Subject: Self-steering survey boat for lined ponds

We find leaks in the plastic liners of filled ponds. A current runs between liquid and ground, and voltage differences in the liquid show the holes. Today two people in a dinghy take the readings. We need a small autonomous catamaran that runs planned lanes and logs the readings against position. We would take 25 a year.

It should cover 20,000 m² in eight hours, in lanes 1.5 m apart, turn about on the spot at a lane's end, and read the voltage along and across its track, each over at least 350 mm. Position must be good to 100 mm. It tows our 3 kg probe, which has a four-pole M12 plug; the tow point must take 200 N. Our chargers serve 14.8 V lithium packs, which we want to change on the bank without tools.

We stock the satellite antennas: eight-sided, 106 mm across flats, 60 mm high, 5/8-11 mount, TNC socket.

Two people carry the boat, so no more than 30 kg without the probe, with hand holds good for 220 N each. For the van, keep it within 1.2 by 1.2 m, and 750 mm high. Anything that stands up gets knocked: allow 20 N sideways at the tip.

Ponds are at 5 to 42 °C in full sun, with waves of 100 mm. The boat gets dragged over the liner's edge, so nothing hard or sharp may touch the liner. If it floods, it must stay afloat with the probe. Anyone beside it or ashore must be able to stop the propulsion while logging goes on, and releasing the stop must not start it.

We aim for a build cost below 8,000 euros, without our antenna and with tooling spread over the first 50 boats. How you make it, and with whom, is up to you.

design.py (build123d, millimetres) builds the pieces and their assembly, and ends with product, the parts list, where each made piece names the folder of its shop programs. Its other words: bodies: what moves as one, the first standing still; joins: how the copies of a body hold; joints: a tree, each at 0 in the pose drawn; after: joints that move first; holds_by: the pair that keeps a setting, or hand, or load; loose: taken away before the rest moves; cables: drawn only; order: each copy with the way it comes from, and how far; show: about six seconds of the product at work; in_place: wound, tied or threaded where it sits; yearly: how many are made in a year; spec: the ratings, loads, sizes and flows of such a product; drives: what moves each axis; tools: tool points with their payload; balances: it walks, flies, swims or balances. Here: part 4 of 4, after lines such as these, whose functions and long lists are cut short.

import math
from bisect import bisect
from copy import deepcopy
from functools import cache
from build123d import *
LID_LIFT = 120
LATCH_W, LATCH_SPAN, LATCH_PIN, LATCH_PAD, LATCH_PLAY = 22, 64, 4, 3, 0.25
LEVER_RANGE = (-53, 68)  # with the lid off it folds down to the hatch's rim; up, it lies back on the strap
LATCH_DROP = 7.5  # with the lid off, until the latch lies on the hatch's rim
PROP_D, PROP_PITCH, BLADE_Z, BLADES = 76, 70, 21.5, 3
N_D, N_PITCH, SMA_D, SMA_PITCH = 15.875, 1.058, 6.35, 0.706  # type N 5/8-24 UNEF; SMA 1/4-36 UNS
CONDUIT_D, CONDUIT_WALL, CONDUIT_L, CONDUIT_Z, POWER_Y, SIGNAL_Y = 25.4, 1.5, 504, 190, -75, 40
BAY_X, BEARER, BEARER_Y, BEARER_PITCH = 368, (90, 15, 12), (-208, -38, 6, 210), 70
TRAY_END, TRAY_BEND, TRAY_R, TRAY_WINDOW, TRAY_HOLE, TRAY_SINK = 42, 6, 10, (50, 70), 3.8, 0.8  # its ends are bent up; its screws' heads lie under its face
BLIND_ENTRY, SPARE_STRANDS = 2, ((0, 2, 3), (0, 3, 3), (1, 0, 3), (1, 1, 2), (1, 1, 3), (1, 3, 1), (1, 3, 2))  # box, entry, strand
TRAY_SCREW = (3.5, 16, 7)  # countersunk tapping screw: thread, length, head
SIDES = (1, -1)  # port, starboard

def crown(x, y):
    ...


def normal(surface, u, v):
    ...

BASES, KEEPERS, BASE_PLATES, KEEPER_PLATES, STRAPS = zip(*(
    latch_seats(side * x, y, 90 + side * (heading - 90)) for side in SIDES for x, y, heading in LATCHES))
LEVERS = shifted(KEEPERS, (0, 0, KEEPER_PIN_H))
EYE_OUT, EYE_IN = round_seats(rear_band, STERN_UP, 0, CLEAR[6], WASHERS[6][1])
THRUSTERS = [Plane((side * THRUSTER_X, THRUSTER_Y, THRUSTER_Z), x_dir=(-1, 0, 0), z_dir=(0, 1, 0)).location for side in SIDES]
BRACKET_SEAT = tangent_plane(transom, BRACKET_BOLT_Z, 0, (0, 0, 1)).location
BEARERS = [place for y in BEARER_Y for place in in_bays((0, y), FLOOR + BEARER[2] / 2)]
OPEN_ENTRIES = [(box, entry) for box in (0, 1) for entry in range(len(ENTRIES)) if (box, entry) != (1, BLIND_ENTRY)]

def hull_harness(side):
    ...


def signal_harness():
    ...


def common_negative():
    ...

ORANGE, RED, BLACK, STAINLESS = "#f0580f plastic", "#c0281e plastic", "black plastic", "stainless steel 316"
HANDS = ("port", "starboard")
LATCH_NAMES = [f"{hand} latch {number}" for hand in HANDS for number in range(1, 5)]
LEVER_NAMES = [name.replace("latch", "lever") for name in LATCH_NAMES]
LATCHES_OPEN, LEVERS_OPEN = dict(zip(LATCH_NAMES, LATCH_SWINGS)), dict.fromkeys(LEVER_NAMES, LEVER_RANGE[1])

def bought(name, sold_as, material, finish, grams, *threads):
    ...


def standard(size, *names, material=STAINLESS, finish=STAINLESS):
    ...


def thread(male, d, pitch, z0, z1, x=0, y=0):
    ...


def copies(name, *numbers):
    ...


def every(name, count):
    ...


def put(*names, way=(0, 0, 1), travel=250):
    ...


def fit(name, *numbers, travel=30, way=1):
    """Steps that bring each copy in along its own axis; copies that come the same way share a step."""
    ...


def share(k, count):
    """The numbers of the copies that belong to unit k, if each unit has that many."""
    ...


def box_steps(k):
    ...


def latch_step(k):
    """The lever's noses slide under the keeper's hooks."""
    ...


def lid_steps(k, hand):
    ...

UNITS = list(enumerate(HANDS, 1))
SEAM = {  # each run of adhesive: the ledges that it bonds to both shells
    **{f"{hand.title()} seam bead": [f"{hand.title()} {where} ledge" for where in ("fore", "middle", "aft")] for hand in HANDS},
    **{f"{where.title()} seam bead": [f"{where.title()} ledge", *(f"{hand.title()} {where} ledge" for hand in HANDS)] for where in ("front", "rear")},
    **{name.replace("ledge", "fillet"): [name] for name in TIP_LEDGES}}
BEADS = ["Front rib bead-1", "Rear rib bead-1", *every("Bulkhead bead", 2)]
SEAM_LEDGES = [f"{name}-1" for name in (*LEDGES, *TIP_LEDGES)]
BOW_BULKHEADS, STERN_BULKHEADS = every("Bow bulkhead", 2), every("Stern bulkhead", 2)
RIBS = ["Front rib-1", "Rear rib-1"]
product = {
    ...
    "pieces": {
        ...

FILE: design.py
        **bought("N socket", "type N bulkhead socket, sealed", STAINLESS, STAINLESS, 35, thread(True, N_D, N_PITCH, 0, -20), thread(True, N_D, N_PITCH, 4, 14)),
        **bought("N nut", "panel nut 5/8-24", STAINLESS, STAINLESS, 4, thread(False, N_D, N_PITCH, 0, 4)),
        **bought("Rod antenna", "glass-fibre rod antenna, type N", "PC", "#dcdcdc plastic", 110, thread(False, N_D, N_PITCH, 0, 11)),
        **bought("Battery", "lithium battery pack 14.8 V 27 Ah with protection board and thermistor", "PVC", "#27508f plastic", 2200),
        **bought("Battery plug", "keyed plug XT90, 90 A", "PA6", "#e2b714 plastic", 12),
        **bought("Battery strap", "hook-and-loop webbing strap 20 mm", "fabric", "black fabric", 8),
        **bought("Tray screw", "countersunk tapping screw ISO 7050 ST3.5 x 16", STAINLESS, STAINLESS, 1, thread(True, TRAY_SCREW[0], -1.3, -2, -TRAY_SCREW[1])),
        **bought("Fuse", "covered two-way fuse block with a 30 A and a 2 A fuse, 32 V", "PA6", BLACK, 45),
        **bought("Current sensor", "current sensor 60 A", "FR4", "dark grey plastic", 25),
        **bought("Contactor", "sealed contactor relay 70 A, coil 14.8 V 2 W", "PBT-GF30", BLACK, 60),
        **bought("Motor controller", "sensorless brushless motor driver, reversible, 14.8 V 35 A", "aluminium 6061-T6", "#1f5fa8 paint", 55),
        **bought("Bilge sensor", "potted bilge water sensor, 5 V, three wires", "ABS", "white plastic", 8),
        **bought("Autopilot", "autopilot controller with inertial sensors, 5 V 1.5 W", "ABS", "dark grey plastic", 42),
        **bought("Telemetry radio", "video and telemetry radio module, Ethernet and serial, 5 V 2.5 W", "aluminium 6061-T6", "aluminium", 25),
        **bought("Control receiver", "radio control receiver 2.4 GHz, 5 V 0.3 W", "ABS", BLACK, 15),
        **bought("Logger", "logging computer in its case, 5 V 2 W", "ABS", "dark grey plastic", 30),
        **bought("Entry grommet", "slit cable entry grommet 21 x 19, four 4 mm holes", "rubber EPDM", "black rubber", 4),
        **bought("Blind grommet", "blind cable entry grommet 21 x 19", "rubber EPDM", "black rubber", 5),
        **bought("Gland blank", "blanking pin 4 x 14 for a grommet", "PA6", RED, 0.2),
        **standard("INSERT M3x4", "Box insert", material="brass C360", finish="brass"), **standard("ISO2338 4x22", "Latch pin"),
        **standard("ISO10642 M4x12", "Latch screw"), **standard("ISO10642 M5x30", "Strip screw", "Skeg screw"),
        **standard("ISO7380 M3x6", "Gear screw"), **standard("ISO7380 M3x8", "Arm screw", "Box screw"), **standard("ISO7380 M3x10", "Cover screw"),
        **standard("ISO7380 M4x25", "Foot screw", finish="blackened steel"), **standard("ISO7380 M5x14", "Grip screw", finish="blackened steel"),
        **standard("ISO7380 M6x16", "Stud screw"), **standard("ISO7380 M5x16", "Bracket screw"), **standard("ISO4762 M3x8", "Pad screw"),
        **standard("ISO4762 M3x12", "Head screw"), **standard("ISO4762 M4x20", "Clamp screw"), **standard("ISO2338 2x4", "Plug pin"),
        **standard("TAPPING 2.9x9.5", "Receiver screw", "Board screw"), **standard("TAPPING 3.5x13", "Bearer screw"),
        **standard("bonded sealing washer M3", "Box washer"), **standard("bonded sealing washer M4", "Foot washer"),
        **standard("wide bonded sealing washer 5.3 x 14", "Strip washer", "Grip washer"), **standard("ISO7089 M6", "Stem washer"),
        **standard("ORING 6x1.5", "Stem O-ring", material="rubber EPDM", finish="black rubber"),
        **standard("bonded sealing washer M5", "Bracket washer"), **standard("bonded sealing washer M6", "Tow eye seal", "Stud seal"),
        **standard("DIN1587 M4", "Foot nut"), **standard("ISO4035 M6", "Stem nut"), **standard("ISO7040 M5", "Strip nut"),
        **standard("ISO10511 M4", "Clamp nut"), **standard("ISO7040 M6", "Electrode nut", "Tow eye nut"),
    },
    "bodies": {
        "boat": ["Lower shell-1"],
        **{f"{hand} propeller": [f"{hand.title()} propeller-1"] for hand in HANDS},
        **{f"{hand} lid": [name for step in lid_steps(k, hand) for name in step["put"]] for k, hand in UNITS},
        **{name: [f"Latch strap-{k}"] for k, name in enumerate(LATCH_NAMES, 1)},
        **{name: [f"Latch lever-{k}"] for k, name in enumerate(LEVER_NAMES, 1)},
    },
    # Machine screws without a lock nut get a thread locker that suits plastics, and those through the shell a sealant; neither is drawn
    "joins": [
        *([f"{paste}-1", f"{held}-1", "glue"] for paste, ledges in SEAM.items() for held in ("Lower shell", "Deck", *ledges)),
        *([bead, held, "glue"] for bead, board in zip(BEADS, RIBS + STERN_BULKHEADS) for held in (board, "Deck-1")),
        *([piece, rib, "glue"] for piece in every("Bridge web", 2) + every("Buoyancy block", 4) for rib in RIBS),
        *([conduit, web, "glue"] for conduit in every("Conduit", 2) for web in every("Bridge web", 2)),
        *([girder, held, "glue"] for girder in every("Mast girder", 2) for held in ("Deck-1", "Rear rib-1")),
        *([piece, "Lower shell-1", "glue"] for piece in [*BOW_BULKHEADS, *STERN_BULKHEADS, *RIBS, *every("Bearer", len(BEARERS)), *every("Keelson", 2),
                                                         *every("Drain nut", 2), *every("Transom plate", 2), *every("Bilge sensor", 2)]),
        *([piece, "Deck-1", "glue"] for piece in ["Port lid gasket-1", "Starboard lid gasket-1", *every("Latch nut plate", 8),
                                                  *every("Mast wedge", 2), *every("Whip wedge", 2), "Rod wedge-1", "Rod pad-1"]),
        *([plate, f"{hand.title()} lid-1", "glue"] for k, hand in UNITS for plate in copies("Latch nut plate", *share(k + 2, 4))),
        # The stops are bonded in a jig that picks up the keepers' holes
        *([stop, f"{hand.title()} lid-1", "glue"] for k, hand in UNITS for stop in copies("Lid stop", *share(k, 2))),
        *([f"Latch pin-{k}", f"Latch base-{k}", "press"] for k in range(1, 9)),
        # Latch bases and keepers are screwed down on a bed of sealant, and the grips on one of adhesive, which fills out the deck's twist
        *([piece, "Deck-1", "glue"] for piece in every("Latch base", 8) + every("Grip", 4)),
        *([keeper, f"{hand.title()} lid-1", "glue"] for k, hand in UNITS for keeper in copies("Latch keeper", *share(k, 4))),
        # The knurled inserts are melted in with a hot tip
        *([insert, f"Electronics box-{k}", "press"] for k, _ in UNITS for insert in copies("Box insert", *share(k, 4))),
        *([f"Gland blank-{k}", f"Entry grommet-{OPEN_ENTRIES.index(strand[:2]) + 1}", "press"] for k, strand in enumerate(SPARE_STRANDS, 1)),
        # The plug holds by its sprung contacts and the straps by hook and loop; both come off by hand
        *([f"Battery plug-{k}", f"Battery-{k}", "press"] for k, _ in UNITS),
        *([strap, f"{held}-{k}", "tie"] for k, _ in UNITS for strap in copies("Battery strap", *share(k, 2)) for held in ("Battery", "Battery tray")),
        # The light modules, the packs' mats and pads and the hulls' foam sit on double-sided tape, and peel off
        *([pad, f"Battery tray-{k}", "glue"] for k, _ in UNITS for pad in (f"Battery mat-{k}", *copies("Battery pad", *share(k, 2)))),
        *([f"{block} block-{k}", f"{held}-{k}", "glue"] for k, _ in UNITS for block, held in (("Bow", "Bow bulkhead"), ("Side", "Keelson"))),
        *([f"Current sensor-{k}", f"Heat spreader-{k}", "glue"] for k, _ in UNITS),
        *([f"{module}-1", f"Electronics box-{k}", "glue"] for module, k in (("Autopilot", 1), ("Telemetry radio", 1), ("Control receiver", 2), ("Logger", 2))),
        ["Lead bush-1", "Head plate-1", "glue"], ["Lead bush-2", "Mast head-1", "glue"],
        ["Plug pin-1", "Mast spigot-1", "press"], ["Mast spigot-1", "Mast tube-1", "glue"],
        ["Mast head-1", "Mast tube-1", "clamp"], ["Antenna bumper-1", "Head plate-1", "glue"],
    ],
    "joints": [
        *({"name": f"{hand} propeller", "type": "hinge", "on": "boat", "moves": f"{hand} propeller",
           "at": list((place * Pos(0, 0, BLADE_Z)).position), "axis": [0, -side, 0]} for hand, side, place in zip(HANDS, SIDES, THRUSTERS)),
        *({"name": name, "type": "hinge", "on": "boat", "moves": name, "at": list(place.position), "axis": list(-Plane(place).y_dir),
           "range": [-LATCH_DROP, LATCHES_OPEN[name]], "after": {lever: LEVER_RANGE[1]}, "holds_by": [f"Latch lever-{k}", f"Latch keeper-{k}"]}
          for k, (name, lever, place) in enumerate(zip(LATCH_NAMES, LEVER_NAMES, STRAPS), 1)),
        *({"name": name, "type": "hinge", "on": strap, "moves": name, "at": list(place.position), "axis": list(-Plane(place).y_dir),
           "range": list(LEVER_RANGE), "holds_by": [f"Latch lever-{k}", f"Latch keeper-{k}"]}
          for k, (name, strap, place) in enumerate(zip(LEVER_NAMES, LATCH_NAMES, LEVERS), 1)),
        *({"name": f"{hand} lid", "type": "slide", "on": "boat", "moves": f"{hand} lid", "at": list(crown(side * BAY_X, 0)),
           "axis": list(normal(crown, side * BAY_X, 0)), "range": [0, LID_LIFT], "loose": True,
           "after": {name: swing for name, swing in (LEVERS_OPEN | LATCHES_OPEN).items() if name.startswith(hand)}} for hand, side in zip(HANDS, SIDES)),
    ],
    # Direct drive at up to 3500 rpm; a positive turn of either propeller drives the boat ahead, with about 45 N.
    "drives": [{"joint": f"{hand} propeller", "by": [f"{hand.title()} thruster-1", f"{hand.title()} propeller-1"],
                "rated": 0.35, "peak": 0.5, "speed": 21000, "brake": False} for hand in HANDS],
    "tools": [{"on": "Tow eye-1", "at": list((EYE_OUT * Pos(0, 0, 22)).position), "payload_kg": 3}],
    "balances": True,  # it is drawn level, as it floats; ashore it rests on its skegs and the fore ends of its rubbing strips
    # Rails
    #   14.8 V traction, one in each hull, 25 A peak: pack, XT90 plug, 30 A fuse, current sensor, contactor, 35 A controller; 4 mm2 wire.
    #   14.8 V logic, 1.1 A: from each pack by the 2 A fuse in its fuse block, a 0.34 mm2 "feed" lead and one pole of the main switch;
    #     diodes on the control board then draw on the fuller pack. Switched off, the logic is dead and both contactors are open.
    #     The packs share their negative, through the power conduit.
    #   5 V, 2 A: converter on the control board, for autopilot, radios, logger, mast and bilge sensors.
    #   3.3 V isolated, 3 mA: a preloaded converter and a low-noise regulator on the measuring board, for the electrodes' buffers and the 24-bit converter.
    # Loads and inputs
    #   Each thruster: its controller, by 3 x 2.5 mm2 cable and a 30 A plug on the stern. It has no brake and no encoder.
    #   Each controller's pulse input: autopilot, by the "driver" plugs.
    #   Both contactor coils: "coil" plugs, in series with the stop button ("stop") and the radio-controlled relay, which holds itself in through both.
    #     Releasing the button starts nothing: the hand control must go to "stop" and back to "run". Watchdog and autopilot read the chain.
    #   Bilge sensors: "bilge" plugs, with 5 V. Each pack's voltage and current: autopilot, by the "feed" plugs; the thermistors serve the packs' own boards.
    #   RTK receiver and compass: "receiver" plug. Camera: "camera" plug, on by Ethernet to the radio. Both leads part at the mast's socket.
    #   Four electrodes and the probe socket: measuring board. Rod antenna: telemetry radio. Whip: control receiver.
    "cables": [*hull_harness(1), *hull_harness(-1), common_negative(), *signal_harness()],
    "order": [
        {"put": ["Lower shell-1"]}, put(*every("Keelson", 2)),
        *fit("Sealing washer", *range(1, 7)), *fit("Electrode holder"), *fit("Fitting nut", *range(1, 5), travel=15),
        *fit("Drain nut", travel=15), *fit("Drain plug"), *fit("Socket seal"), *fit("Thruster socket"), *fit("Socket nut", travel=15),
        *fit("Stem O-ring"), *fit("Electrode", travel=50), *fit("Stem washer"), *fit("Stem nut"), *fit("Electrode lug"), *fit("Electrode nut"),
        put("Port rubbing strip-1", "Starboard rubbing strip-1", way=(0, 0, -1), travel=30), put(*every("Skeg", 2), way=(0, 0, -1), travel=30),
        *fit("Keel bush", travel=60), *fit("Strip screw", travel=40), *fit("Skeg screw", travel=80), *fit("Strip washer"), *fit("Strip nut"),
        *fit("Transom plate"), *fit("Bracket gasket"), put(*every("Thruster bracket", 2), way=Plane(BRACKET_SEAT).z_dir, travel=100),
        *fit("Bracket washer"), *fit("Bracket screw"),
        put(*BOW_BULKHEADS, *STERN_BULKHEADS, *RIBS), put(*every("Bridge web", 2)), put(*every("Conduit", 2), way=(1, 0, 0), travel=CONDUIT_L + 20),
        *map(put, SEAM_LEDGES),
        put(*every("Buoyancy block", 4), *every("Bow block", 2), *every("Side block", 2)), put(*every("Bearer", len(BEARERS)), *every("Bilge sensor", 2)),
        put(*every("Battery tray", 2), *every("Heat spreader", 2)), *fit("Bearer screw"), *fit("Tray screw", travel=60),
        put(*every("Battery mat", 2), travel=60), *fit("Battery pad"),
        put(*every("Fuse", 2), *every("Current sensor", 2), *every("Contactor", 2), *every("Motor controller", 2)),
        *(step for k, hand in UNITS for step in ({"group": f"{hand} box", "steps": box_steps(k)}, put(f"@{hand} box"))),
        *fit("Gear screw", travel=70), *fit("Box washer", travel=70), *fit("Box screw", travel=70),
        put("Control board-1", "Measuring board-1", "Autopilot-1", "Telemetry radio-1", "Control receiver-1", "Logger-1"), *fit("Board screw", travel=60),
        {"group": "deck", "steps": [
            put("Deck-1"), put(*every("Mast girder", 2), way=(0, 0, -1)),
            *fit("Latch nut plate", *range(1, 9), travel=15), *fit("Latch base"), *fit("Latch screw", *range(1, 17)),
            *fit("Grip"), *fit("Grip washer"), *fit("Grip screw"),
            *fit("Sealing washer", 7, 8), *fit("Probe socket"), *fit("Vent"), *fit("Fitting nut", 5, 6),
            *fit("Switch seal"), *fit("Stop button", travel=50), *fit("Stop button nut", travel=40), *fit("Main switch", travel=50), *fit("Main switch nut", travel=40),
            *fit("Tow eye seal"), *fit("Tow eye"), *fit("Tow eye washer"), *fit("Tow eye nut"),
            *fit("Mast wedge", way=-1), *fit("Sealing washer", 9), put("Mast socket-1"), *fit("Fitting nut", 7),
            put("Mast foot-1"), *fit("Foot screw", travel=80), *fit("Foot washer"), *fit("Foot nut"),
            *fit("Rod wedge", way=-1), *fit("Rod pad", way=-1), *fit("N socket"), *fit("N nut"),
            *fit("Whip wedge", way=-1), *fit("Whip socket"), *fit("SMA nut", 1),
            put("Port lid gasket-1", "Starboard lid gasket-1")]},
        *({"put": [paste], "in_place": "poured"} for paste in [f"{name}-1" for name in SEAM] + BEADS), put("@deck"),  # all adhesive is laid in the open shell
        {"group": "antenna", "steps": [put("Antenna stud-1"), put("Positioning antenna-1")]},
        {"group": "head plate", "steps": [
            put("Head plate-1"), *fit("Lead bush", 1), put("Antenna bumper-1"), put("Antenna gasket-1"), put("@antenna"), *fit("Stud seal"), *fit("Stud screw"),
            *fit("Antenna plug"), put("Compass-1"), put("Camera-1", way=(0, 0, -1)), *fit("Arm screw")]},
        {"group": "mast", "steps": [
            put("Mast spigot-1"), put("Mast plug-1", way=(0, 0, -1)), *fit("Plug pin"), put("Mast tube-1"), *fit("Grommet"),
            put("Mast head-1"), *fit("Lead bush", 2, way=-1), *fit("Clamp screw"), *fit("Clamp nut"),
            *fit("Data socket"), *fit("Data socket nut", travel=60), *fit("Correction socket"), *fit("SMA nut", 2, travel=60),
            put("RTK receiver-1"), *fit("Receiver screw", travel=50)]},
        put("@mast"), *fit("Mast knob"), put("Head gasket-1"), put("@head plate"), *fit("Head screw", travel=60),
        *fit("Correction antenna", travel=15), *fit("Rod antenna"), *fit("Whip antenna"),
        put(*every("Entry grommet", len(OPEN_ENTRIES)), "Blind grommet-1", travel=40),
        *({"put": [f"Gland blank-{k}" for k, spare in enumerate(SPARE_STRANDS, 1) if spare[0] == box], "path": [[15 * side, 0, 0], [0, 0, 250]]} for box, side in enumerate(SIDES)),
        *({"put": every(name, 2), "path": [[0, 0, 20], [0, -20, 0], [0, 0, 230]]} for name in ("Box gasket", "Box cover")), *fit("Cover screw", travel=200),
        *(put(f"{hand.title()} thruster-1", f"{hand.title()} propeller-1", way=(0, 1, 0), travel=120) for hand in HANDS), *fit("Pad screw"), *fit("Thruster plug"),
        {"put": every("Battery", 2), "path": [[0, 0, TRAY_END], [0, 15, 0], [0, 0, 260]]},
        {"put": every("Battery strap", 4), "in_place": "threaded"}, put(*every("Battery plug", 2)),
        *(step for (k, hand), side in zip(UNITS, SIDES) for step in ({"group": f"{hand} lid", "steps": lid_steps(k, hand)},
                                                                     put(f"@{hand} lid", way=normal(crown, side * BAY_X, 0), travel=LID_LIFT))),
        *map(latch_step, range(1, 9)), *fit("Latch pin", travel=LATCH_W + 2),
    ],
    "show": [
        {"move": {"port propeller": 1080, "starboard propeller": 1080}, "seconds": 1.5, "steady": True},
        {"move": {"port propeller": 1620, "starboard propeller": 540}, "seconds": 1},
        {"move": {"port propeller": 2700, "starboard propeller": 1620}, "seconds": 1.5, "steady": True},
        {"move": {"port propeller": 2340, "starboard propeller": 1260}, "seconds": 0.8},
        {"move": LEVERS_OPEN, "seconds": 0.4},
        {"move": LATCHES_OPEN, "seconds": 0.8},
        {"move": {f"{hand} lid": LID_LIFT for hand in HANDS}, "seconds": 1.2},
    ],
    "spec": {"grams": 22000, "volts": 14.8, "watts": 80, "run_hours": 8,
             "loads": [{"on": "Tow eye-1", "newtons": 200, "way": [0, 1, 0]}, {"on": "Grip-1", "newtons": 220, "way": [0, 0, 1]}]},
}
